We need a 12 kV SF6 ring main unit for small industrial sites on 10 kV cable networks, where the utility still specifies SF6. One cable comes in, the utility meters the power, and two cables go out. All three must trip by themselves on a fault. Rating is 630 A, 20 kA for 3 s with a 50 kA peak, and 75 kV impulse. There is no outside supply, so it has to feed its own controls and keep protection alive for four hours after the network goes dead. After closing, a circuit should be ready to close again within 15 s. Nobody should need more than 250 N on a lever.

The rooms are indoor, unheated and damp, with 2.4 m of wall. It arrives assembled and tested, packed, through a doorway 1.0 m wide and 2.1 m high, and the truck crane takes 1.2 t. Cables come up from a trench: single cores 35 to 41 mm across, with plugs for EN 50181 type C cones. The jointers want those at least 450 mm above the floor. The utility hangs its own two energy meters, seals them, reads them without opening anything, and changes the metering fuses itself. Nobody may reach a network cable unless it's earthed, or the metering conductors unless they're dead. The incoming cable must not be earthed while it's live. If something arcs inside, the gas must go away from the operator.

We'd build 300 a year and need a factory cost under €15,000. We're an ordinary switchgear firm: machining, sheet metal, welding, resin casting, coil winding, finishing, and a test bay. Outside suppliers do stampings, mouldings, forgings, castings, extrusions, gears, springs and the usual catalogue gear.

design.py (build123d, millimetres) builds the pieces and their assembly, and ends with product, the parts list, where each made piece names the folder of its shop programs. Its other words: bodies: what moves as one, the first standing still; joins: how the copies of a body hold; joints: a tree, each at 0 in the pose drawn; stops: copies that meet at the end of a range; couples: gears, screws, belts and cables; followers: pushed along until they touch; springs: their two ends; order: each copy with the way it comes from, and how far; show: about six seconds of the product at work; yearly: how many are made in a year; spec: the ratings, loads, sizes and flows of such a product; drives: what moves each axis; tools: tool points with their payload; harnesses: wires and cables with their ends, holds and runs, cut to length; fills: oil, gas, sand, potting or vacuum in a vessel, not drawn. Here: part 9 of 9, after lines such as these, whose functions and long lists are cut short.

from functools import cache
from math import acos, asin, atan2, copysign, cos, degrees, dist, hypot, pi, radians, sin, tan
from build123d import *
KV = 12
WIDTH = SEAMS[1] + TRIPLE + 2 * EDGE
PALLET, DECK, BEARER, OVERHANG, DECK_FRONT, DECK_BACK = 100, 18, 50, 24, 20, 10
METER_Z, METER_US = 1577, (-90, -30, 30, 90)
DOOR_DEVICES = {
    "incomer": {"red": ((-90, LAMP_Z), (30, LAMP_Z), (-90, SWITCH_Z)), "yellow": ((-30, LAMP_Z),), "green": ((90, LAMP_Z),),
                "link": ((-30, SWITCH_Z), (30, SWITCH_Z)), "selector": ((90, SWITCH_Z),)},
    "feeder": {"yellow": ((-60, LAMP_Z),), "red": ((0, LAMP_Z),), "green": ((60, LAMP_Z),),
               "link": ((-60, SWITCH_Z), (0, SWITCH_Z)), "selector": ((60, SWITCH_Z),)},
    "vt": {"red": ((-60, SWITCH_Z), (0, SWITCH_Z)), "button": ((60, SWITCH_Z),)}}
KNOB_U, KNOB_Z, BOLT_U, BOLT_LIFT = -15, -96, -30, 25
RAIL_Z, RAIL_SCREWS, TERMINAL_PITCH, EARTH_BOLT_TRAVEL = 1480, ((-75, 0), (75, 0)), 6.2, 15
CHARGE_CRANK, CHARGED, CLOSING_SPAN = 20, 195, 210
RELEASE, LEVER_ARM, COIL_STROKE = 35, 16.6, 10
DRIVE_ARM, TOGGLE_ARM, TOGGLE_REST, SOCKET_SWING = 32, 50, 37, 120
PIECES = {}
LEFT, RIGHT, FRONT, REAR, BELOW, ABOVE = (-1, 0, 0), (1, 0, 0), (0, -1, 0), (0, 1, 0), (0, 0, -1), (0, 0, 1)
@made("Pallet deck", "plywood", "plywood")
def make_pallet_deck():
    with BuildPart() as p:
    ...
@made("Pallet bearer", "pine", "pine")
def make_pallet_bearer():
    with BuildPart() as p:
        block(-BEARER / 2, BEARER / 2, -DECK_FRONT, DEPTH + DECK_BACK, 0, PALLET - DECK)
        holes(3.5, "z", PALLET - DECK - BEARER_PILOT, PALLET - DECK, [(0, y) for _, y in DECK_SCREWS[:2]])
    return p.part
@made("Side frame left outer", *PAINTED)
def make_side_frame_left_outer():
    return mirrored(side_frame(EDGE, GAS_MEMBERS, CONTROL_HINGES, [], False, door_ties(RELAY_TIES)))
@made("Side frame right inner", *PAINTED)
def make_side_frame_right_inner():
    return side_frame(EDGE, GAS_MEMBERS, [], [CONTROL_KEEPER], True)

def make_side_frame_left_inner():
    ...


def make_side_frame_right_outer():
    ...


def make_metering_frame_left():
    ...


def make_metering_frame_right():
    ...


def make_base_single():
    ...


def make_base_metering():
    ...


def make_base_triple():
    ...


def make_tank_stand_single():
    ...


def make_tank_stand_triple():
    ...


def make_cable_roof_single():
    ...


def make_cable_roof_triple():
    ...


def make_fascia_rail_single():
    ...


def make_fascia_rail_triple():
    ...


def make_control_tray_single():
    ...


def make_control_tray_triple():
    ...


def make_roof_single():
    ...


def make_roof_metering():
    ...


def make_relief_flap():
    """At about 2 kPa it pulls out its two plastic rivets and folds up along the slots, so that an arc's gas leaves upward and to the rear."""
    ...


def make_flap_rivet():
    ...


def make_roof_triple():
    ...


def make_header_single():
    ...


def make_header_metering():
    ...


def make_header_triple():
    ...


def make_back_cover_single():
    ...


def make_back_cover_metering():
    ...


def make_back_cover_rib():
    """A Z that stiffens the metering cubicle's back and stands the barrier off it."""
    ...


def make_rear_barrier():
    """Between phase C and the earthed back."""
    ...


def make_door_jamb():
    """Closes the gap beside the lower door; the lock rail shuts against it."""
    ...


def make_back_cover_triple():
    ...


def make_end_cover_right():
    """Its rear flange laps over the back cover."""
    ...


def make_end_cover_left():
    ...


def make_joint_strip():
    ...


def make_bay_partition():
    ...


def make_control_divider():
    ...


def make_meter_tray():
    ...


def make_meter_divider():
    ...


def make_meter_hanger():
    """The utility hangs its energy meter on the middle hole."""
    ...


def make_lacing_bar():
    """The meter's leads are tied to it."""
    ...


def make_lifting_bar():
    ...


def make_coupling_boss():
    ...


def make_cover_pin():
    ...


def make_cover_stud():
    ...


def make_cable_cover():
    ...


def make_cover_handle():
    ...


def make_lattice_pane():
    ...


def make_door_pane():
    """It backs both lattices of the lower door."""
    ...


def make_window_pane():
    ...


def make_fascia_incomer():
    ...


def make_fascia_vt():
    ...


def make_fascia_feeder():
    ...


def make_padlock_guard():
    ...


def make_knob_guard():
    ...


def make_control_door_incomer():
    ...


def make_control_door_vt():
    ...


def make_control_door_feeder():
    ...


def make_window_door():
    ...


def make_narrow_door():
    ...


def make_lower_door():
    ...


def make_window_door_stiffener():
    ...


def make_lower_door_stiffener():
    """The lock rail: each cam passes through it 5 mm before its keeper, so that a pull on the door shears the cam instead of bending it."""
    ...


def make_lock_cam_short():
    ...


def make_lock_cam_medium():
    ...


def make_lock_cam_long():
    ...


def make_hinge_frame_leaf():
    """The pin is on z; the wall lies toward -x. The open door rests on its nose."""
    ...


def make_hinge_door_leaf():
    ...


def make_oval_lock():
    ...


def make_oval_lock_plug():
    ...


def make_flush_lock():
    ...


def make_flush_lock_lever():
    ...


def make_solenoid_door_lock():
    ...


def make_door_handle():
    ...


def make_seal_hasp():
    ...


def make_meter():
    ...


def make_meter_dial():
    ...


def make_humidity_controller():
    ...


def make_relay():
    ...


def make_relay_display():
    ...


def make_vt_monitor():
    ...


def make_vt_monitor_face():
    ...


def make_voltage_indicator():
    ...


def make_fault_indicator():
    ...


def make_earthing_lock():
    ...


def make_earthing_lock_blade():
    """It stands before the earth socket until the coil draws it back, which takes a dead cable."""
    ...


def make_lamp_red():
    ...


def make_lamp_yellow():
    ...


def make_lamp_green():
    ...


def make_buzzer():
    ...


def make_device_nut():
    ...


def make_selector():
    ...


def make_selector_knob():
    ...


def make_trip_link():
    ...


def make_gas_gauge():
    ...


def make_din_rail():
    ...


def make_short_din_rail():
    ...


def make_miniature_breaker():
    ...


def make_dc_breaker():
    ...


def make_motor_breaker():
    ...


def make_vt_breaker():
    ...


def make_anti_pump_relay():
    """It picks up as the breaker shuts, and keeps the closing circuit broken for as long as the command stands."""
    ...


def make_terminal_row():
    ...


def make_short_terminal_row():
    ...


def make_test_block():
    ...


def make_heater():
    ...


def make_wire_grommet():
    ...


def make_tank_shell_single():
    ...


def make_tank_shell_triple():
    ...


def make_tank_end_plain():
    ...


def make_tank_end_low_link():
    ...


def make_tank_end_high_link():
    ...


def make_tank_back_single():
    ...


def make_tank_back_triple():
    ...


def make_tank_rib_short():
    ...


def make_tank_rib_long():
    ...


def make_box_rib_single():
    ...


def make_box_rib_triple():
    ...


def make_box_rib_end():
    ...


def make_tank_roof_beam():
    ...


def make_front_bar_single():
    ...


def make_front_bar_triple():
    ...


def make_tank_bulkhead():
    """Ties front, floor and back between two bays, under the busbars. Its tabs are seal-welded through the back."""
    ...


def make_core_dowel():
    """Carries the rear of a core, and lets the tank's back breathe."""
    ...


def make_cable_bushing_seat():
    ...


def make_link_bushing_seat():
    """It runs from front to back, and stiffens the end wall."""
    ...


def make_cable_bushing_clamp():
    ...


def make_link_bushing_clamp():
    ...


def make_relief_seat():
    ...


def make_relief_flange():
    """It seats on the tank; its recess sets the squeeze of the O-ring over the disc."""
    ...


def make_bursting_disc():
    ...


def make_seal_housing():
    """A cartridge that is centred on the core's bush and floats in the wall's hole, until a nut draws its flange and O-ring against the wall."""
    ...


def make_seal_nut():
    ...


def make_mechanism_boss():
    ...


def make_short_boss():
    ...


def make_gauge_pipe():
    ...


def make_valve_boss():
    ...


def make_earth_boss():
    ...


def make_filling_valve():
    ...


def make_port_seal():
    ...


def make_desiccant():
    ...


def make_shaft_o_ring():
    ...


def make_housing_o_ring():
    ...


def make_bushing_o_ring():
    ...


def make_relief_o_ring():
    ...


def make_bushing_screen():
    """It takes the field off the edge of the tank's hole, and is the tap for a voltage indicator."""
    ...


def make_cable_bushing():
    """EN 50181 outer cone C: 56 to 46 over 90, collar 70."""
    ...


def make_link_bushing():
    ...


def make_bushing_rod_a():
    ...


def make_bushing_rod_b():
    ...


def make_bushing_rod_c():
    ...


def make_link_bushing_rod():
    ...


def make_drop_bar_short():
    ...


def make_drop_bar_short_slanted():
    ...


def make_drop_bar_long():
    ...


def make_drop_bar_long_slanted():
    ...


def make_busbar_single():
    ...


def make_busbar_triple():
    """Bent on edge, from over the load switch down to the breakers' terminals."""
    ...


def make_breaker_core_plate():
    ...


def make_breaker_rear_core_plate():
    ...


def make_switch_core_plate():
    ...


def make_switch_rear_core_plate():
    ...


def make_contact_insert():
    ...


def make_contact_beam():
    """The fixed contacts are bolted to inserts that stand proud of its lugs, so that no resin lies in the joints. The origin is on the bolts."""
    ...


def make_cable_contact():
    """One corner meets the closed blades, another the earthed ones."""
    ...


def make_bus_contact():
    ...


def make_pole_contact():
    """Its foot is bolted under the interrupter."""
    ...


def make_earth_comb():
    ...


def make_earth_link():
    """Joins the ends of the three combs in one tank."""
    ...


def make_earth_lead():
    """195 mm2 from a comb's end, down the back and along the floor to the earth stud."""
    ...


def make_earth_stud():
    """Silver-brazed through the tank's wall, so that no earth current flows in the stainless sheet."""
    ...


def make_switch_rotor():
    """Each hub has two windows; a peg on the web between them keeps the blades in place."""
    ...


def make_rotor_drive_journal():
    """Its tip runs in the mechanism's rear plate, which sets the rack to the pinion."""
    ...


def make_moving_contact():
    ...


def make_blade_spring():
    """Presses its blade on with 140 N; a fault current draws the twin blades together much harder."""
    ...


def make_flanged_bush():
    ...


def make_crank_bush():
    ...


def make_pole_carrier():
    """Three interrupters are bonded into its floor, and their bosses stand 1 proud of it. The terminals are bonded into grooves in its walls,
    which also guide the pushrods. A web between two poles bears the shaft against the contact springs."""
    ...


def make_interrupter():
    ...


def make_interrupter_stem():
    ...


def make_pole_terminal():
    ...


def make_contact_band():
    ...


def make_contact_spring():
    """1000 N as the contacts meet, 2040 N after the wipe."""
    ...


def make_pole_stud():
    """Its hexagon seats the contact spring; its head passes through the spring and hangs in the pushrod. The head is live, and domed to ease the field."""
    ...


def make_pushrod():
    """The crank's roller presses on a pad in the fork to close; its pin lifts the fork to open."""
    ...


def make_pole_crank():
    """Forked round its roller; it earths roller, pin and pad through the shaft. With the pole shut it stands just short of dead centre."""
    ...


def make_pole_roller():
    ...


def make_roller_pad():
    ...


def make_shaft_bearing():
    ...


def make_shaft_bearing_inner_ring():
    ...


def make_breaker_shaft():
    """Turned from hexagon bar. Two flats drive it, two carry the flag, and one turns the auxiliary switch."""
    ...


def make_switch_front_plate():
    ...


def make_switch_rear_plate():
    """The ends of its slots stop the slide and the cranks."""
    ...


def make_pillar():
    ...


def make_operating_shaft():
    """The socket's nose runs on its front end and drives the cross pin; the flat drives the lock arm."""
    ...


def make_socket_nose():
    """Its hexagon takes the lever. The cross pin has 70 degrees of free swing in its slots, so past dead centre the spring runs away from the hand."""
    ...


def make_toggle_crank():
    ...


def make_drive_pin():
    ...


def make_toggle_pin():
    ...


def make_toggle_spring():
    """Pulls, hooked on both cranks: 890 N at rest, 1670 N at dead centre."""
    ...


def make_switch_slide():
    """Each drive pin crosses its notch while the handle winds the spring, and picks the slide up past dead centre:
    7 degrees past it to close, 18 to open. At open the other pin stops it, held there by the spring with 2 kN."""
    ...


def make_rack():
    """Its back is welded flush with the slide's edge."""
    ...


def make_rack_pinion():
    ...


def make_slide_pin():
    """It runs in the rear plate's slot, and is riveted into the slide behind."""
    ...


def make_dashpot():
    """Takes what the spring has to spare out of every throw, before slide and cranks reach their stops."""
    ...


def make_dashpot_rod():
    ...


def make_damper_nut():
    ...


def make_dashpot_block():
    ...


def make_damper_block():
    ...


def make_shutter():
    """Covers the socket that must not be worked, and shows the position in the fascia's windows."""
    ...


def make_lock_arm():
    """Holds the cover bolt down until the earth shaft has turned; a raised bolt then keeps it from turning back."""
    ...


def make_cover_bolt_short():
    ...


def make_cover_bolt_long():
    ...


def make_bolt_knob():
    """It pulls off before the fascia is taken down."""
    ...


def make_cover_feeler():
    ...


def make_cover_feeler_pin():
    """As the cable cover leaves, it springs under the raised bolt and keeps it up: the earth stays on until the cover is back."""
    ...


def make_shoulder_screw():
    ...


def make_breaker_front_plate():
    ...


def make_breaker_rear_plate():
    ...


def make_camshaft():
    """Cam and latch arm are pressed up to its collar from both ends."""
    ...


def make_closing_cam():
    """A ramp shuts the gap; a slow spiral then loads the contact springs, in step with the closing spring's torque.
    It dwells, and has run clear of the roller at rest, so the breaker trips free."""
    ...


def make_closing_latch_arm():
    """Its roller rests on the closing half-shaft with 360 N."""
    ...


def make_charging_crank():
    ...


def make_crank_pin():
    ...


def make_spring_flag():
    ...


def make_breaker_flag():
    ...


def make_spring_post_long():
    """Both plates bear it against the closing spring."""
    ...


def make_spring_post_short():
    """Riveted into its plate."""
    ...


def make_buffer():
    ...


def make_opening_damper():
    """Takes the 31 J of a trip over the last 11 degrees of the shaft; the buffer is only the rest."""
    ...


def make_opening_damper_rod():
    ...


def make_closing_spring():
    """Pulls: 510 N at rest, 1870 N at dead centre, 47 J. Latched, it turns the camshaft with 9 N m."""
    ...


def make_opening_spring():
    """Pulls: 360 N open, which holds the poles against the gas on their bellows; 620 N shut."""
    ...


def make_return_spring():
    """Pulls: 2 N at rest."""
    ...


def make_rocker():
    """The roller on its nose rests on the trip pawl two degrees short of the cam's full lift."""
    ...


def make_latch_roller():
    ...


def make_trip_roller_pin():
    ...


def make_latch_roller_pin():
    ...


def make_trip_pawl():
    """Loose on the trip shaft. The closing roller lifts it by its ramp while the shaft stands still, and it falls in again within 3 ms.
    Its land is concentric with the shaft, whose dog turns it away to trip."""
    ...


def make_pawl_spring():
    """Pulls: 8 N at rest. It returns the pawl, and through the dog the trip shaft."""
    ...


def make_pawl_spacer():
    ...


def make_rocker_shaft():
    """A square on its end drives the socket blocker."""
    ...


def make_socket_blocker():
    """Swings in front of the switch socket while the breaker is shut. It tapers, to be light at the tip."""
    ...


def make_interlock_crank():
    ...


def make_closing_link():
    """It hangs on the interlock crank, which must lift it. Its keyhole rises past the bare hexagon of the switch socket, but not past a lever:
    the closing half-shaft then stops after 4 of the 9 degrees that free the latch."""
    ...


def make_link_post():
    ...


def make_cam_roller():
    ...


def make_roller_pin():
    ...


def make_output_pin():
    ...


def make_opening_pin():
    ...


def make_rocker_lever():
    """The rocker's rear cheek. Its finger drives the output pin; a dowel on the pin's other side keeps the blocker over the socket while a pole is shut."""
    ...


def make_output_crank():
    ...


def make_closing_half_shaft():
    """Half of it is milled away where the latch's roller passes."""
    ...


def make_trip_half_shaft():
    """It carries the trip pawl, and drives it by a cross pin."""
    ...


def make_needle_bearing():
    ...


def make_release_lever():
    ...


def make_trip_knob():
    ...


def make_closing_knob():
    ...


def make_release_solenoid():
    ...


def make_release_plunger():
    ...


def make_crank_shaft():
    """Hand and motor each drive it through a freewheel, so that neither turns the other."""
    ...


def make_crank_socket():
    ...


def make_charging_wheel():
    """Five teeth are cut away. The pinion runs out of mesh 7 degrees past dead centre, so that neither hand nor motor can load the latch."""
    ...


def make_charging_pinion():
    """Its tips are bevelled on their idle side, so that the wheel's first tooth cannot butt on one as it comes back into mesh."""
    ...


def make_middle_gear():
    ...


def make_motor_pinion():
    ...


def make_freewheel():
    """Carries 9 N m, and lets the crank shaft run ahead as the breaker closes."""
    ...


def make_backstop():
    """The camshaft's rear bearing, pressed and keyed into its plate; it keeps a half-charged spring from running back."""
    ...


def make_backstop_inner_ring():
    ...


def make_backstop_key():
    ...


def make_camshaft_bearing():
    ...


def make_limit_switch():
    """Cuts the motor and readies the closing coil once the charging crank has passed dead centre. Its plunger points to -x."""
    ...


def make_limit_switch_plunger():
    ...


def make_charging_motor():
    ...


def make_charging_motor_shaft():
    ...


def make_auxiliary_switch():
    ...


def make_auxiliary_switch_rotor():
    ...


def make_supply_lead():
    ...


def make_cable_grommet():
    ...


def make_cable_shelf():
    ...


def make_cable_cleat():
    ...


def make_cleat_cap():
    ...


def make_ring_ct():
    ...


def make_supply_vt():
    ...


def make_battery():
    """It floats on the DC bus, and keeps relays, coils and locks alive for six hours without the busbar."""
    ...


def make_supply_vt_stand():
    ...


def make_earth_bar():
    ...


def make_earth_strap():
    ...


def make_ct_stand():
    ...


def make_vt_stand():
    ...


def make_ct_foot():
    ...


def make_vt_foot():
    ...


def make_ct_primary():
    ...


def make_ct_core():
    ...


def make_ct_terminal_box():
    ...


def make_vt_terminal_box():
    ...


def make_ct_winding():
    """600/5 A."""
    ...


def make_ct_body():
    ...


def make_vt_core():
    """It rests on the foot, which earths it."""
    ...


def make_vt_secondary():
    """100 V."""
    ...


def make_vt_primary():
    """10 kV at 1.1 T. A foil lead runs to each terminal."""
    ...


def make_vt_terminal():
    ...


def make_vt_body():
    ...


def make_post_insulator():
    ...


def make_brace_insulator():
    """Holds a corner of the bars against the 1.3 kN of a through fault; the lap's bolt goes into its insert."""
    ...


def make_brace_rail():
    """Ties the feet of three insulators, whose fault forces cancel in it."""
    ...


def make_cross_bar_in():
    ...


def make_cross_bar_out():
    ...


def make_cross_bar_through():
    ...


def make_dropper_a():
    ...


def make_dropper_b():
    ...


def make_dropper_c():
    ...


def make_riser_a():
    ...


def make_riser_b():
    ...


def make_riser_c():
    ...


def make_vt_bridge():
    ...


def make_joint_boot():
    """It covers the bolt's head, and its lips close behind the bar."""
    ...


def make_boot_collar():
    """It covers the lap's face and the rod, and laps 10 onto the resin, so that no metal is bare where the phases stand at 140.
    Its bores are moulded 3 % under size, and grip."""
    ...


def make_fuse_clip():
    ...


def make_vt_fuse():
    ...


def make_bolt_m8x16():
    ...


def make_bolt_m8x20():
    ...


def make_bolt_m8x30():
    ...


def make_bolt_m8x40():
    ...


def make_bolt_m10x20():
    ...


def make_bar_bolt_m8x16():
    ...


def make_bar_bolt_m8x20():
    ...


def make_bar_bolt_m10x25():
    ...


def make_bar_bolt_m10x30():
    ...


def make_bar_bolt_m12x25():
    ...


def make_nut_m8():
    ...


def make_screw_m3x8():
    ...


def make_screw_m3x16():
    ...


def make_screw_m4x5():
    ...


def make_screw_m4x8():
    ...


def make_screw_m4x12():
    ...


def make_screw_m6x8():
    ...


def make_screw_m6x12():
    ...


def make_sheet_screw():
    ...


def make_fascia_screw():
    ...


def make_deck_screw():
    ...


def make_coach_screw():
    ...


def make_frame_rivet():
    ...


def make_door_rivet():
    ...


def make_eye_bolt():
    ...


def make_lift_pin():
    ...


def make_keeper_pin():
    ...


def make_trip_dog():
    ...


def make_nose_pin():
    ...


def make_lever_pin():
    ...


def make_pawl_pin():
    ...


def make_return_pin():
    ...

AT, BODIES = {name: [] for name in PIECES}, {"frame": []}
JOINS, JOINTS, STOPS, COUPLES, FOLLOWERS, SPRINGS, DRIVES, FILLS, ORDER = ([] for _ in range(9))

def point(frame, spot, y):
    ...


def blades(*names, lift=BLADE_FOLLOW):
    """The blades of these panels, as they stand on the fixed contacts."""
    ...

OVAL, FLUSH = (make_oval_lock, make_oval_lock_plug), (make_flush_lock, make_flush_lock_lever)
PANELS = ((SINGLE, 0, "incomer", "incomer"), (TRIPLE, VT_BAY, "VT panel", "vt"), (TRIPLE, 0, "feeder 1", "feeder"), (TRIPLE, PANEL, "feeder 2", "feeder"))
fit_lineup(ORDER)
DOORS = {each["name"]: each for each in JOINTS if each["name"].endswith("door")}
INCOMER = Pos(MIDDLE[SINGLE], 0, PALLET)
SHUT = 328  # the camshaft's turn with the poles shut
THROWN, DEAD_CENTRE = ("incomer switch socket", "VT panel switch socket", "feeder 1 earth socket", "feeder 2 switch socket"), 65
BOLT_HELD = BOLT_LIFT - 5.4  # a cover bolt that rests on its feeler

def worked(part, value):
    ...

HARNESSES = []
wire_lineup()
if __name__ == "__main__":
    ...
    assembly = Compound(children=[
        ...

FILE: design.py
        *[at * make_side_frame_left_inner() for at in AT["Side frame left inner"]],  # Side frame left inner
        *[at * make_side_frame_right_outer() for at in AT["Side frame right outer"]],  # Side frame right outer
        *[at * make_metering_frame_left() for at in AT["Metering frame left"]],  # Metering frame left
        *[at * make_metering_frame_right() for at in AT["Metering frame right"]],  # Metering frame right
        *[at * make_base_single() for at in AT["Base single"]],  # Base single
        *[at * make_base_metering() for at in AT["Base metering"]],  # Base metering
        *[at * make_base_triple() for at in AT["Base triple"]],  # Base triple
        *[at * make_tank_stand_single() for at in AT["Tank stand single"]],  # Tank stand single
        *[at * make_tank_stand_triple() for at in AT["Tank stand triple"]],  # Tank stand triple
        *[at * make_cable_roof_single() for at in AT["Cable roof single"]],  # Cable roof single
        *[at * make_cable_roof_triple() for at in AT["Cable roof triple"]],  # Cable roof triple
        *[at * make_fascia_rail_single() for at in AT["Fascia rail single"]],  # Fascia rail single
        *[at * make_fascia_rail_triple() for at in AT["Fascia rail triple"]],  # Fascia rail triple
        *[at * make_control_tray_single() for at in AT["Control tray single"]],  # Control tray single
        *[at * make_control_tray_triple() for at in AT["Control tray triple"]],  # Control tray triple
        *[at * make_roof_single() for at in AT["Roof single"]],  # Roof single
        *[at * make_roof_metering() for at in AT["Roof metering"]],  # Roof metering
        *[at * make_relief_flap() for at in AT["Relief flap"]],  # Relief flap
        *[at * make_flap_rivet() for at in AT["Flap rivet"]],  # Flap rivet
        *[at * make_roof_triple() for at in AT["Roof triple"]],  # Roof triple
        *[at * make_header_single() for at in AT["Header single"]],  # Header single
        *[at * make_header_metering() for at in AT["Header metering"]],  # Header metering
        *[at * make_header_triple() for at in AT["Header triple"]],  # Header triple
        *[at * make_back_cover_single() for at in AT["Back cover single"]],  # Back cover single
        *[at * make_back_cover_metering() for at in AT["Back cover metering"]],  # Back cover metering
        *[at * make_back_cover_rib() for at in AT["Back cover rib"]],  # Back cover rib
        *[at * make_rear_barrier() for at in AT["Rear barrier"]],  # Rear barrier
        *[at * make_door_jamb() for at in AT["Door jamb"]],  # Door jamb
        *[at * make_back_cover_triple() for at in AT["Back cover triple"]],  # Back cover triple
        *[at * make_end_cover_right() for at in AT["End cover right"]],  # End cover right
        *[at * make_end_cover_left() for at in AT["End cover left"]],  # End cover left
        *[at * make_joint_strip() for at in AT["Joint strip"]],  # Joint strip
        *[at * make_bay_partition() for at in AT["Bay partition"]],  # Bay partition
        *[at * make_control_divider() for at in AT["Control divider"]],  # Control divider
        *[at * make_meter_tray() for at in AT["Meter tray"]],  # Meter tray
        *[at * make_meter_divider() for at in AT["Meter divider"]],  # Meter divider
        *[at * make_meter_hanger() for at in AT["Meter hanger"]],  # Meter hanger
        *[at * make_lacing_bar() for at in AT["Lacing bar"]],  # Lacing bar
        *[at * make_lifting_bar() for at in AT["Lifting bar"]],  # Lifting bar
        *[at * make_coupling_boss() for at in AT["Coupling boss"]],  # Coupling boss
        *[at * make_cover_pin() for at in AT["Cover pin"]],  # Cover pin
        *[at * make_cover_stud() for at in AT["Cover stud"]],  # Cover stud
        *[at * make_cable_cover() for at in AT["Cable cover"]],  # Cable cover
        *[at * make_cover_handle() for at in AT["Cover handle"]],  # Cover handle
        *[at * make_lattice_pane() for at in AT["Lattice pane"]],  # Lattice pane
        *[at * make_door_pane() for at in AT["Door pane"]],  # Door pane
        *[at * make_window_pane() for at in AT["Window pane"]],  # Window pane
        *[at * make_fascia_incomer() for at in AT["Fascia incomer"]],  # Fascia incomer
        *[at * make_fascia_vt() for at in AT["Fascia VT"]],  # Fascia VT
        *[at * make_fascia_feeder() for at in AT["Fascia feeder"]],  # Fascia feeder
        *[at * make_padlock_guard() for at in AT["Padlock guard"]],  # Padlock guard
        *[at * make_knob_guard() for at in AT["Knob guard"]],  # Knob guard
        *[at * make_control_door_incomer() for at in AT["Control door incomer"]],  # Control door incomer
        *[at * make_control_door_vt() for at in AT["Control door VT"]],  # Control door VT
        *[at * make_control_door_feeder() for at in AT["Control door feeder"]],  # Control door feeder
        *[at * make_window_door() for at in AT["Window door"]],  # Window door
        *[at * make_narrow_door() for at in AT["Narrow door"]],  # Narrow door
        *[at * make_lower_door() for at in AT["Lower door"]],  # Lower door
        *[at * make_window_door_stiffener() for at in AT["Window door stiffener"]],  # Window door stiffener
        *[at * make_lower_door_stiffener() for at in AT["Lower door stiffener"]],  # Lower door stiffener
        *[at * make_lock_cam_short() for at in AT["Lock cam short"]],  # Lock cam short
        *[at * make_lock_cam_medium() for at in AT["Lock cam medium"]],  # Lock cam medium
        *[at * make_lock_cam_long() for at in AT["Lock cam long"]],  # Lock cam long
        *[at * make_hinge_frame_leaf() for at in AT["Hinge frame leaf"]],  # Hinge frame leaf
        *[at * make_hinge_door_leaf() for at in AT["Hinge door leaf"]],  # Hinge door leaf
        *[at * make_oval_lock() for at in AT["Oval lock"]],  # Oval lock
        *[at * make_oval_lock_plug() for at in AT["Oval lock plug"]],  # Oval lock plug
        *[at * make_flush_lock() for at in AT["Flush lock"]],  # Flush lock
        *[at * make_flush_lock_lever() for at in AT["Flush lock lever"]],  # Flush lock lever
        *[at * make_solenoid_door_lock() for at in AT["Solenoid door lock"]],  # Solenoid door lock
        *[at * make_door_handle() for at in AT["Door handle"]],  # Door handle
        *[at * make_seal_hasp() for at in AT["Seal hasp"]],  # Seal hasp
        *[at * make_meter() for at in AT["Meter"]],  # Meter
        *[at * make_meter_dial() for at in AT["Meter dial"]],  # Meter dial
        *[at * make_humidity_controller() for at in AT["Humidity controller"]],  # Humidity controller
        *[at * make_relay() for at in AT["Relay"]],  # Relay
        *[at * make_relay_display() for at in AT["Relay display"]],  # Relay display
        *[at * make_vt_monitor() for at in AT["VT monitor"]],  # VT monitor
        *[at * make_vt_monitor_face() for at in AT["VT monitor face"]],  # VT monitor face
        *[at * make_voltage_indicator() for at in AT["Voltage indicator"]],  # Voltage indicator
        *[at * make_fault_indicator() for at in AT["Fault indicator"]],  # Fault indicator
        *[at * make_earthing_lock() for at in AT["Earthing lock"]],  # Earthing lock
        *[at * make_earthing_lock_blade() for at in AT["Earthing lock blade"]],  # Earthing lock blade
        *[at * make_lamp_red() for at in AT["Lamp red"]],  # Lamp red
        *[at * make_lamp_yellow() for at in AT["Lamp yellow"]],  # Lamp yellow
        *[at * make_lamp_green() for at in AT["Lamp green"]],  # Lamp green
        *[at * make_buzzer() for at in AT["Buzzer"]],  # Buzzer
        *[at * make_device_nut() for at in AT["Device nut"]],  # Device nut
        *[at * make_selector() for at in AT["Selector"]],  # Selector
        *[at * make_selector_knob() for at in AT["Selector knob"]],  # Selector knob
        *[at * make_trip_link() for at in AT["Trip link"]],  # Trip link
        *[at * make_gas_gauge() for at in AT["Gas gauge"]],  # Gas gauge
        *[at * make_din_rail() for at in AT["DIN rail"]],  # DIN rail
        *[at * make_short_din_rail() for at in AT["Short DIN rail"]],  # Short DIN rail
        *[at * make_miniature_breaker() for at in AT["Miniature breaker"]],  # Miniature breaker
        *[at * make_dc_breaker() for at in AT["DC breaker"]],  # DC breaker
        *[at * make_motor_breaker() for at in AT["Motor breaker"]],  # Motor breaker
        *[at * make_vt_breaker() for at in AT["VT breaker"]],  # VT breaker
        *[at * make_anti_pump_relay() for at in AT["Anti-pump relay"]],  # Anti-pump relay
        *[at * make_terminal_row() for at in AT["Terminal row"]],  # Terminal row
        *[at * make_short_terminal_row() for at in AT["Short terminal row"]],  # Short terminal row
        *[at * make_test_block() for at in AT["Test block"]],  # Test block
        *[at * make_heater() for at in AT["Heater"]],  # Heater
        *[at * make_wire_grommet() for at in AT["Wire grommet"]],  # Wire grommet
        *[at * make_tank_shell_single() for at in AT["Tank shell single"]],  # Tank shell single
        *[at * make_tank_shell_triple() for at in AT["Tank shell triple"]],  # Tank shell triple
        *[at * make_tank_end_plain() for at in AT["Tank end plain"]],  # Tank end plain
        *[at * make_tank_end_low_link() for at in AT["Tank end low link"]],  # Tank end low link
        *[at * make_tank_end_high_link() for at in AT["Tank end high link"]],  # Tank end high link
        *[at * make_tank_back_single() for at in AT["Tank back single"]],  # Tank back single
        *[at * make_tank_back_triple() for at in AT["Tank back triple"]],  # Tank back triple
        *[at * make_tank_rib_short() for at in AT["Tank rib short"]],  # Tank rib short
        *[at * make_tank_rib_long() for at in AT["Tank rib long"]],  # Tank rib long
        *[at * make_box_rib_single() for at in AT["Box rib single"]],  # Box rib single
        *[at * make_box_rib_triple() for at in AT["Box rib triple"]],  # Box rib triple
        *[at * make_box_rib_end() for at in AT["Box rib end"]],  # Box rib end
        *[at * make_tank_roof_beam() for at in AT["Tank roof beam"]],  # Tank roof beam
        *[at * make_front_bar_single() for at in AT["Front bar single"]],  # Front bar single
        *[at * make_front_bar_triple() for at in AT["Front bar triple"]],  # Front bar triple
        *[at * make_tank_bulkhead() for at in AT["Tank bulkhead"]],  # Tank bulkhead
        *[at * make_core_dowel() for at in AT["Core dowel"]],  # Core dowel
        *[at * make_cable_bushing_seat() for at in AT["Cable bushing seat"]],  # Cable bushing seat
        *[at * make_link_bushing_seat() for at in AT["Link bushing seat"]],  # Link bushing seat
        *[at * make_cable_bushing_clamp() for at in AT["Cable bushing clamp"]],  # Cable bushing clamp
        *[at * make_link_bushing_clamp() for at in AT["Link bushing clamp"]],  # Link bushing clamp
        *[at * make_relief_seat() for at in AT["Relief seat"]],  # Relief seat
        *[at * make_relief_flange() for at in AT["Relief flange"]],  # Relief flange
        *[at * make_bursting_disc() for at in AT["Bursting disc"]],  # Bursting disc
        *[at * make_seal_housing() for at in AT["Seal housing"]],  # Seal housing
        *[at * make_seal_nut() for at in AT["Seal nut"]],  # Seal nut
        *[at * make_mechanism_boss() for at in AT["Mechanism boss"]],  # Mechanism boss
        *[at * make_short_boss() for at in AT["Short boss"]],  # Short boss
        *[at * make_gauge_pipe() for at in AT["Gauge pipe"]],  # Gauge pipe
        *[at * make_valve_boss() for at in AT["Valve boss"]],  # Valve boss
        *[at * make_earth_boss() for at in AT["Earth boss"]],  # Earth boss
        *[at * make_filling_valve() for at in AT["Filling valve"]],  # Filling valve
        *[at * make_port_seal() for at in AT["Port seal"]],  # Port seal
        *[at * make_desiccant() for at in AT["Desiccant"]],  # Desiccant
        *[at * make_shaft_o_ring() for at in AT["Shaft O-ring"]],  # Shaft O-ring
        *[at * make_housing_o_ring() for at in AT["Housing O-ring"]],  # Housing O-ring
        *[at * make_bushing_o_ring() for at in AT["Bushing O-ring"]],  # Bushing O-ring
        *[at * make_relief_o_ring() for at in AT["Relief O-ring"]],  # Relief O-ring
        *[at * make_bushing_screen() for at in AT["Bushing screen"]],  # Bushing screen
        *[at * make_cable_bushing() for at in AT["Cable bushing"]],  # Cable bushing
        *[at * make_link_bushing() for at in AT["Link bushing"]],  # Link bushing
        *[at * make_bushing_rod_a() for at in AT["Bushing rod A"]],  # Bushing rod A
        *[at * make_bushing_rod_b() for at in AT["Bushing rod B"]],  # Bushing rod B
        *[at * make_bushing_rod_c() for at in AT["Bushing rod C"]],  # Bushing rod C
        *[at * make_link_bushing_rod() for at in AT["Link bushing rod"]],  # Link bushing rod
        *[at * make_drop_bar_short() for at in AT["Drop bar short"]],  # Drop bar short
        *[at * make_drop_bar_short_slanted() for at in AT["Drop bar short slanted"]],  # Drop bar short slanted
        *[at * make_drop_bar_long() for at in AT["Drop bar long"]],  # Drop bar long
        *[at * make_drop_bar_long_slanted() for at in AT["Drop bar long slanted"]],  # Drop bar long slanted
        *[at * make_busbar_single() for at in AT["Busbar single"]],  # Busbar single
        *[at * make_busbar_triple() for at in AT["Busbar triple"]],  # Busbar triple
        *[at * make_breaker_core_plate() for at in AT["Breaker core plate"]],  # Breaker core plate
        *[at * make_breaker_rear_core_plate() for at in AT["Breaker rear core plate"]],  # Breaker rear core plate
        *[at * make_switch_core_plate() for at in AT["Switch core plate"]],  # Switch core plate
        *[at * make_switch_rear_core_plate() for at in AT["Switch rear core plate"]],  # Switch rear core plate
        *[at * make_contact_insert() for at in AT["Contact insert"]],  # Contact insert
        *[at * make_contact_beam() for at in AT["Contact beam"]],  # Contact beam
        *[at * make_cable_contact() for at in AT["Cable contact"]],  # Cable contact
        *[at * make_bus_contact() for at in AT["Bus contact"]],  # Bus contact
        *[at * make_pole_contact() for at in AT["Pole contact"]],  # Pole contact
        *[at * make_earth_comb() for at in AT["Earth comb"]],  # Earth comb
        *[at * make_earth_link() for at in AT["Earth link"]],  # Earth link
        *[at * make_earth_lead() for at in AT["Earth lead"]],  # Earth lead
        *[at * make_earth_stud() for at in AT["Earth stud"]],  # Earth stud
        *[at * make_switch_rotor() for at in AT["Switch rotor"]],  # Switch rotor
        *[at * make_rotor_drive_journal() for at in AT["Rotor drive journal"]],  # Rotor drive journal
        *[at * make_moving_contact() for at in AT["Moving contact"]],  # Moving contact
        *[at * make_blade_spring() for at in AT["Blade spring"]],  # Blade spring
        *[at * make_flanged_bush() for at in AT["Flanged bush"]],  # Flanged bush
        *[at * make_crank_bush() for at in AT["Crank bush"]],  # Crank bush
        *[at * make_pole_carrier() for at in AT["Pole carrier"]],  # Pole carrier
        *[at * make_interrupter() for at in AT["Interrupter"]],  # Interrupter
        *[at * make_interrupter_stem() for at in AT["Interrupter stem"]],  # Interrupter stem
        *[at * make_pole_terminal() for at in AT["Pole terminal"]],  # Pole terminal
        *[at * make_contact_band() for at in AT["Contact band"]],  # Contact band
        *[at * make_contact_spring() for at in AT["Contact spring"]],  # Contact spring
        *[at * make_pole_stud() for at in AT["Pole stud"]],  # Pole stud
        *[at * make_pushrod() for at in AT["Pushrod"]],  # Pushrod
        *[at * make_pole_crank() for at in AT["Pole crank"]],  # Pole crank
        *[at * make_pole_roller() for at in AT["Pole roller"]],  # Pole roller

        *[at * make_roller_pad() for at in AT["Roller pad"]],  # Roller pad
        *[at * make_shaft_bearing() for at in AT["Shaft bearing"]],  # Shaft bearing
        *[at * make_shaft_bearing_inner_ring() for at in AT["Shaft bearing inner ring"]],  # Shaft bearing inner ring
        *[at * make_breaker_shaft() for at in AT["Breaker shaft"]],  # Breaker shaft
        *[at * make_switch_front_plate() for at in AT["Switch front plate"]],  # Switch front plate
        *[at * make_switch_rear_plate() for at in AT["Switch rear plate"]],  # Switch rear plate
        *[at * make_pillar() for at in AT["Pillar"]],  # Pillar
        *[at * make_operating_shaft() for at in AT["Operating shaft"]],  # Operating shaft
        *[at * make_socket_nose() for at in AT["Socket nose"]],  # Socket nose
        *[at * make_toggle_crank() for at in AT["Toggle crank"]],  # Toggle crank
        *[at * make_drive_pin() for at in AT["Drive pin"]],  # Drive pin
        *[at * make_toggle_pin() for at in AT["Toggle pin"]],  # Toggle pin
        *[at * make_toggle_spring() for at in AT["Toggle spring"]],  # Toggle spring
        *[at * make_switch_slide() for at in AT["Switch slide"]],  # Switch slide
        *[at * make_rack() for at in AT["Rack"]],  # Rack
        *[at * make_rack_pinion() for at in AT["Rack pinion"]],  # Rack pinion
        *[at * make_slide_pin() for at in AT["Slide pin"]],  # Slide pin
        *[at * make_dashpot() for at in AT["Dashpot"]],  # Dashpot
        *[at * make_dashpot_rod() for at in AT["Dashpot rod"]],  # Dashpot rod
        *[at * make_damper_nut() for at in AT["Damper nut"]],  # Damper nut
        *[at * make_dashpot_block() for at in AT["Dashpot block"]],  # Dashpot block
        *[at * make_damper_block() for at in AT["Damper block"]],  # Damper block
        *[at * make_shutter() for at in AT["Shutter"]],  # Shutter
        *[at * make_lock_arm() for at in AT["Lock arm"]],  # Lock arm
        *[at * make_cover_bolt_short() for at in AT["Cover bolt short"]],  # Cover bolt short
        *[at * make_cover_bolt_long() for at in AT["Cover bolt long"]],  # Cover bolt long
        *[at * make_bolt_knob() for at in AT["Bolt knob"]],  # Bolt knob
        *[at * make_cover_feeler() for at in AT["Cover feeler"]],  # Cover feeler
        *[at * make_cover_feeler_pin() for at in AT["Cover feeler pin"]],  # Cover feeler pin
        *[at * make_shoulder_screw() for at in AT["Shoulder screw"]],  # Shoulder screw
        *[at * make_breaker_front_plate() for at in AT["Breaker front plate"]],  # Breaker front plate
        *[at * make_breaker_rear_plate() for at in AT["Breaker rear plate"]],  # Breaker rear plate
        *[at * make_camshaft() for at in AT["Camshaft"]],  # Camshaft
        *[at * make_closing_cam() for at in AT["Closing cam"]],  # Closing cam
        *[at * make_closing_latch_arm() for at in AT["Closing latch arm"]],  # Closing latch arm
        *[at * make_charging_crank() for at in AT["Charging crank"]],  # Charging crank
        *[at * make_crank_pin() for at in AT["Crank pin"]],  # Crank pin
        *[at * make_spring_flag() for at in AT["Spring flag"]],  # Spring flag
        *[at * make_breaker_flag() for at in AT["Breaker flag"]],  # Breaker flag
        *[at * make_spring_post_long() for at in AT["Spring post long"]],  # Spring post long
        *[at * make_spring_post_short() for at in AT["Spring post short"]],  # Spring post short
        *[at * make_buffer() for at in AT["Buffer"]],  # Buffer
        *[at * make_opening_damper() for at in AT["Opening damper"]],  # Opening damper
        *[at * make_opening_damper_rod() for at in AT["Opening damper rod"]],  # Opening damper rod
        *[at * make_closing_spring() for at in AT["Closing spring"]],  # Closing spring
        *[at * make_opening_spring() for at in AT["Opening spring"]],  # Opening spring
        *[at * make_return_spring() for at in AT["Return spring"]],  # Return spring
        *[at * make_rocker() for at in AT["Rocker"]],  # Rocker
        *[at * make_latch_roller() for at in AT["Latch roller"]],  # Latch roller
        *[at * make_trip_roller_pin() for at in AT["Trip roller pin"]],  # Trip roller pin
        *[at * make_latch_roller_pin() for at in AT["Latch roller pin"]],  # Latch roller pin
        *[at * make_trip_pawl() for at in AT["Trip pawl"]],  # Trip pawl
        *[at * make_pawl_spring() for at in AT["Pawl spring"]],  # Pawl spring
        *[at * make_pawl_spacer() for at in AT["Pawl spacer"]],  # Pawl spacer
        *[at * make_rocker_shaft() for at in AT["Rocker shaft"]],  # Rocker shaft
        *[at * make_socket_blocker() for at in AT["Socket blocker"]],  # Socket blocker
        *[at * make_interlock_crank() for at in AT["Interlock crank"]],  # Interlock crank
        *[at * make_closing_link() for at in AT["Closing link"]],  # Closing link
        *[at * make_link_post() for at in AT["Link post"]],  # Link post
        *[at * make_cam_roller() for at in AT["Cam roller"]],  # Cam roller
        *[at * make_roller_pin() for at in AT["Roller pin"]],  # Roller pin
        *[at * make_output_pin() for at in AT["Output pin"]],  # Output pin
        *[at * make_opening_pin() for at in AT["Opening pin"]],  # Opening pin
        *[at * make_rocker_lever() for at in AT["Rocker lever"]],  # Rocker lever
        *[at * make_output_crank() for at in AT["Output crank"]],  # Output crank
        *[at * make_closing_half_shaft() for at in AT["Closing half-shaft"]],  # Closing half-shaft
        *[at * make_trip_half_shaft() for at in AT["Trip half-shaft"]],  # Trip half-shaft
        *[at * make_needle_bearing() for at in AT["Needle bearing"]],  # Needle bearing
        *[at * make_release_lever() for at in AT["Release lever"]],  # Release lever
        *[at * make_trip_knob() for at in AT["Trip knob"]],  # Trip knob
        *[at * make_closing_knob() for at in AT["Closing knob"]],  # Closing knob
        *[at * make_release_solenoid() for at in AT["Release solenoid"]],  # Release solenoid
        *[at * make_release_plunger() for at in AT["Release plunger"]],  # Release plunger
        *[at * make_crank_shaft() for at in AT["Crank shaft"]],  # Crank shaft
        *[at * make_crank_socket() for at in AT["Crank socket"]],  # Crank socket
        *[at * make_charging_wheel() for at in AT["Charging wheel"]],  # Charging wheel
        *[at * make_charging_pinion() for at in AT["Charging pinion"]],  # Charging pinion
        *[at * make_middle_gear() for at in AT["Middle gear"]],  # Middle gear
        *[at * make_motor_pinion() for at in AT["Motor pinion"]],  # Motor pinion
        *[at * make_freewheel() for at in AT["Freewheel"]],  # Freewheel
        *[at * make_backstop() for at in AT["Backstop"]],  # Backstop
        *[at * make_backstop_inner_ring() for at in AT["Backstop inner ring"]],  # Backstop inner ring
        *[at * make_backstop_key() for at in AT["Backstop key"]],  # Backstop key
        *[at * make_camshaft_bearing() for at in AT["Camshaft bearing"]],  # Camshaft bearing
        *[at * make_limit_switch() for at in AT["Limit switch"]],  # Limit switch
        *[at * make_limit_switch_plunger() for at in AT["Limit switch plunger"]],  # Limit switch plunger
        *[at * make_charging_motor() for at in AT["Charging motor"]],  # Charging motor
        *[at * make_charging_motor_shaft() for at in AT["Charging motor shaft"]],  # Charging motor shaft
        *[at * make_auxiliary_switch() for at in AT["Auxiliary switch"]],  # Auxiliary switch
        *[at * make_auxiliary_switch_rotor() for at in AT["Auxiliary switch rotor"]],  # Auxiliary switch rotor
        *[at * make_supply_lead() for at in AT["Supply lead"]],  # Supply lead
        *[at * make_cable_grommet() for at in AT["Cable grommet"]],  # Cable grommet
        *[at * make_cable_shelf() for at in AT["Cable shelf"]],  # Cable shelf
        *[at * make_cable_cleat() for at in AT["Cable cleat"]],  # Cable cleat
        *[at * make_cleat_cap() for at in AT["Cleat cap"]],  # Cleat cap
        *[at * make_ring_ct() for at in AT["Ring CT"]],  # Ring CT
        *[at * make_supply_vt() for at in AT["Supply VT"]],  # Supply VT
        *[at * make_battery() for at in AT["Battery"]],  # Battery
        *[at * make_supply_vt_stand() for at in AT["Supply VT stand"]],  # Supply VT stand
        *[at * make_earth_bar() for at in AT["Earth bar"]],  # Earth bar
        *[at * make_earth_strap() for at in AT["Earth strap"]],  # Earth strap
        *[at * make_ct_stand() for at in AT["CT stand"]],  # CT stand
        *[at * make_vt_stand() for at in AT["VT stand"]],  # VT stand
        *[at * make_ct_foot() for at in AT["CT foot"]],  # CT foot
        *[at * make_vt_foot() for at in AT["VT foot"]],  # VT foot
        *[at * make_ct_primary() for at in AT["CT primary"]],  # CT primary
        *[at * make_ct_core() for at in AT["CT core"]],  # CT core
        *[at * make_ct_terminal_box() for at in AT["CT terminal box"]],  # CT terminal box
        *[at * make_vt_terminal_box() for at in AT["VT terminal box"]],  # VT terminal box
        *[at * make_ct_winding() for at in AT["CT winding"]],  # CT winding
        *[at * make_ct_body() for at in AT["CT body"]],  # CT body
        *[at * make_vt_core() for at in AT["VT core"]],  # VT core
        *[at * make_vt_secondary() for at in AT["VT secondary"]],  # VT secondary
        *[at * make_vt_primary() for at in AT["VT primary"]],  # VT primary
        *[at * make_vt_terminal() for at in AT["VT terminal"]],  # VT terminal
        *[at * make_vt_body() for at in AT["VT body"]],  # VT body
        *[at * make_post_insulator() for at in AT["Post insulator"]],  # Post insulator
        *[at * make_brace_insulator() for at in AT["Brace insulator"]],  # Brace insulator
        *[at * make_brace_rail() for at in AT["Brace rail"]],  # Brace rail
        *[at * make_cross_bar_in() for at in AT["Cross bar in"]],  # Cross bar in
        *[at * make_cross_bar_out() for at in AT["Cross bar out"]],  # Cross bar out
        *[at * make_cross_bar_through() for at in AT["Cross bar through"]],  # Cross bar through
        *[at * make_dropper_a() for at in AT["Dropper A"]],  # Dropper A
        *[at * make_dropper_b() for at in AT["Dropper B"]],  # Dropper B
        *[at * make_dropper_c() for at in AT["Dropper C"]],  # Dropper C
        *[at * make_riser_a() for at in AT["Riser A"]],  # Riser A
        *[at * make_riser_b() for at in AT["Riser B"]],  # Riser B
        *[at * make_riser_c() for at in AT["Riser C"]],  # Riser C
        *[at * make_vt_bridge() for at in AT["VT bridge"]],  # VT bridge
        *[at * make_joint_boot() for at in AT["Joint boot"]],  # Joint boot
        *[at * make_boot_collar() for at in AT["Boot collar"]],  # Boot collar
        *[at * make_fuse_clip() for at in AT["Fuse clip"]],  # Fuse clip
        *[at * make_vt_fuse() for at in AT["VT fuse"]],  # VT fuse
        *[at * make_bolt_m8x16() for at in AT["Bolt M8x16"]],  # Bolt M8x16
        *[at * make_bolt_m8x20() for at in AT["Bolt M8x20"]],  # Bolt M8x20
        *[at * make_bolt_m8x30() for at in AT["Bolt M8x30"]],  # Bolt M8x30
        *[at * make_bolt_m8x40() for at in AT["Bolt M8x40"]],  # Bolt M8x40
        *[at * make_bolt_m10x20() for at in AT["Bolt M10x20"]],  # Bolt M10x20
        *[at * make_bar_bolt_m8x16() for at in AT["Bar bolt M8x16"]],  # Bar bolt M8x16
        *[at * make_bar_bolt_m8x20() for at in AT["Bar bolt M8x20"]],  # Bar bolt M8x20
        *[at * make_bar_bolt_m10x25() for at in AT["Bar bolt M10x25"]],  # Bar bolt M10x25
        *[at * make_bar_bolt_m10x30() for at in AT["Bar bolt M10x30"]],  # Bar bolt M10x30
        *[at * make_bar_bolt_m12x25() for at in AT["Bar bolt M12x25"]],  # Bar bolt M12x25
        *[at * make_nut_m8() for at in AT["Nut M8"]],  # Nut M8
        *[at * make_screw_m3x8() for at in AT["Screw M3x8"]],  # Screw M3x8
        *[at * make_screw_m3x16() for at in AT["Screw M3x16"]],  # Screw M3x16
        *[at * make_screw_m4x5() for at in AT["Screw M4x5"]],  # Screw M4x5
        *[at * make_screw_m4x8() for at in AT["Screw M4x8"]],  # Screw M4x8
        *[at * make_screw_m4x12() for at in AT["Screw M4x12"]],  # Screw M4x12
        *[at * make_screw_m6x8() for at in AT["Screw M6x8"]],  # Screw M6x8
        *[at * make_screw_m6x12() for at in AT["Screw M6x12"]],  # Screw M6x12
        *[at * make_sheet_screw() for at in AT["Sheet screw"]],  # Sheet screw
        *[at * make_fascia_screw() for at in AT["Fascia screw"]],  # Fascia screw
        *[at * make_deck_screw() for at in AT["Deck screw"]],  # Deck screw
        *[at * make_coach_screw() for at in AT["Coach screw"]],  # Coach screw
        *[at * make_frame_rivet() for at in AT["Frame rivet"]],  # Frame rivet
        *[at * make_door_rivet() for at in AT["Door rivet"]],  # Door rivet
        *[at * make_eye_bolt() for at in AT["Eye bolt"]],  # Eye bolt
        *[at * make_lift_pin() for at in AT["Lift pin"]],  # Lift pin
        *[at * make_keeper_pin() for at in AT["Keeper pin"]],  # Keeper pin
        *[at * make_trip_dog() for at in AT["Trip dog"]],  # Trip dog
        *[at * make_nose_pin() for at in AT["Nose pin"]],  # Nose pin
        *[at * make_lever_pin() for at in AT["Lever pin"]],  # Lever pin
        *[at * make_pawl_pin() for at in AT["Pawl pin"]],  # Pawl pin
        *[at * make_return_pin() for at in AT["Return pin"]],  # Return pin
    ])

# Supplies and loads:
# 12 kV, 630 A: incomer bushings, incomer switch and breaker, link bushings, metering CTs, busbar, VT switch and both feeders.
# 220 V AC, 4.5 A: supply VT, the VT panel's miniature breaker, then the bus wires in 2.5 mm2 from terminal row to terminal row.
#   It feeds the VT monitor and, through each panel's miniature breaker, the humidity controller with its heater.
# 24 V DC, 12.5 A: the VT monitor's charger with the battery floating on it, then the bus wires, so that protection and locks outlast the busbar's voltage.
#   Through each breaker panel's DC breaker it feeds the relay, the fault indicator, the lamps, and the
#   coils (5 A, from the selector or, through the trip links, the relay; the auxiliary switch cuts each off). The closing command also passes
#   the anti-pump relay and the limit switch's spring-charged contact. The charging motor (3 A, through the limit switch) and the
#   spring-charged lamp have a breaker of their own, so that a motor fault leaves protection and tripping alive.
# 5 A: ring CTs to ammeters and relay in 2.5 mm2; metering CTs to the test block in 4 mm2, shorted there until the utility fits its meter.
# 100 V: metering VTs through a VT breaker to the test block; supply VT through another to the voltmeters and the VT monitor. Phase B is earthed.
# Signals, in screened leads: the ring CTs' sensor cores to the fault indicators; bushing taps to the voltage indicators. With all phases dead,
#   an indicator's relay gives 24 V to its solenoid lock. With a flat battery, a portable supply in the terminal row's +24V and 0V feeds the indicator.
#   The test socket of the metering row's LOCK way must be blanked off, as it leads straight to the lock's coil.
# Earth: 195 mm2 from the earthing switches to a stud in each tank, 300 mm2 from there to the earth bar; 4 mm2 from the bar to each control compartment,
#   and from each door to its frame. The lands under earth lugs, rails and frame rivets are masked from the powder.
product = {
    "name": "12 kV SF6 ring main unit, five panels",
    "yearly": 300,
    "pieces": PIECES, "bodies": BODIES, "joins": JOINS, "joints": JOINTS, "stops": STOPS, "couples": COUPLES,
    "followers": FOLLOWERS, "springs": SPRINGS, "drives": DRIVES, "fills": FILLS, "order": ORDER, "harnesses": HARNESSES,
    "show": [
        {"move": {**dict.fromkeys(THROWN, DEAD_CENTRE), **worked("charge", CHARGED), "feeder 1 charge": CHARGED,
                  **blades(*(name for _, _, name, _ in PANELS))}, "seconds": 1.2},
        {"move": dict.fromkeys(THROWN, SOCKET_SWING), "seconds": 0.2},
        {"move": {**worked("selector", 60), **worked("close coil", COIL_STROKE)}, "seconds": 0.4},
        {"move": {**worked("charge", SHUT), "feeder 1 cover bolt": BOLT_LIFT}, "seconds": 0.8},
        {"move": {**worked("selector", 0), **worked("close coil", 0)}, "seconds": 0.4},
        {"move": {**worked("selector", -60), **worked("trip coil", COIL_STROKE)}, "seconds": 0.3},
        {"move": worked("charge", 360), "seconds": 0.4},
        {"move": {**worked("selector", 0), **worked("trip coil", 0), **worked("switch socket", 0),
                  **{lock: 90 for door in DOORS.values() for lock in door["after"]}}, "seconds": 0.8},
        {"move": {"feeder 1 cover": 12, **{door: 95 for door in DOORS}, **blades("incomer", "feeder 2", lift=0)}, "seconds": 1.8},
        {"move": {"feeder 1 cover bolt": BOLT_HELD, "earthing lock": EARTH_BOLT_TRAVEL}, "seconds": 0.3}],
    "spec": {
        "volts": 1000 * KV, "amps": 630, "hz": 50, "ka": 20, "bil_kv": 75, "watts_lost": 600, "cooling": "natural", "ip": "IP30",
        "size": [WIDTH + 2 * OVERHANG, None, None],
        "grams": 1070000,  # an estimate, with gas and pallet
        "loads": [{"in": fill["in"], "bar": 0.4} for fill in FILLS],
        "swap": {"pull": LEFT, "grip": "VT fuse-1", "release": "lower door handle", "live": False, "tools": False},
        "mates": [*([f"Cable bushing-{n}", "cone C"] for n in (4, 8, 10, 11, 12)),
                  ["DIN rail-1", "DIN rail"], ["Miniature breaker-1", "DIN foot"], ["Terminal row-1", "DIN foot"],
                  ["Meter-1", "meter 48"], ["Control door incomer-1", "cutout 48", point(INCOMER, (METER_US[1], METER_Z), 0), FRONT],
                  ["Lamp red-1", "22 mm device"], ["Control door incomer-1", "22 mm hole", point(INCOMER, DOOR_DEVICES["incomer"]["red"][0], 0), FRONT],
                  ["Gauge pipe-1", "G1/4"]]},
}
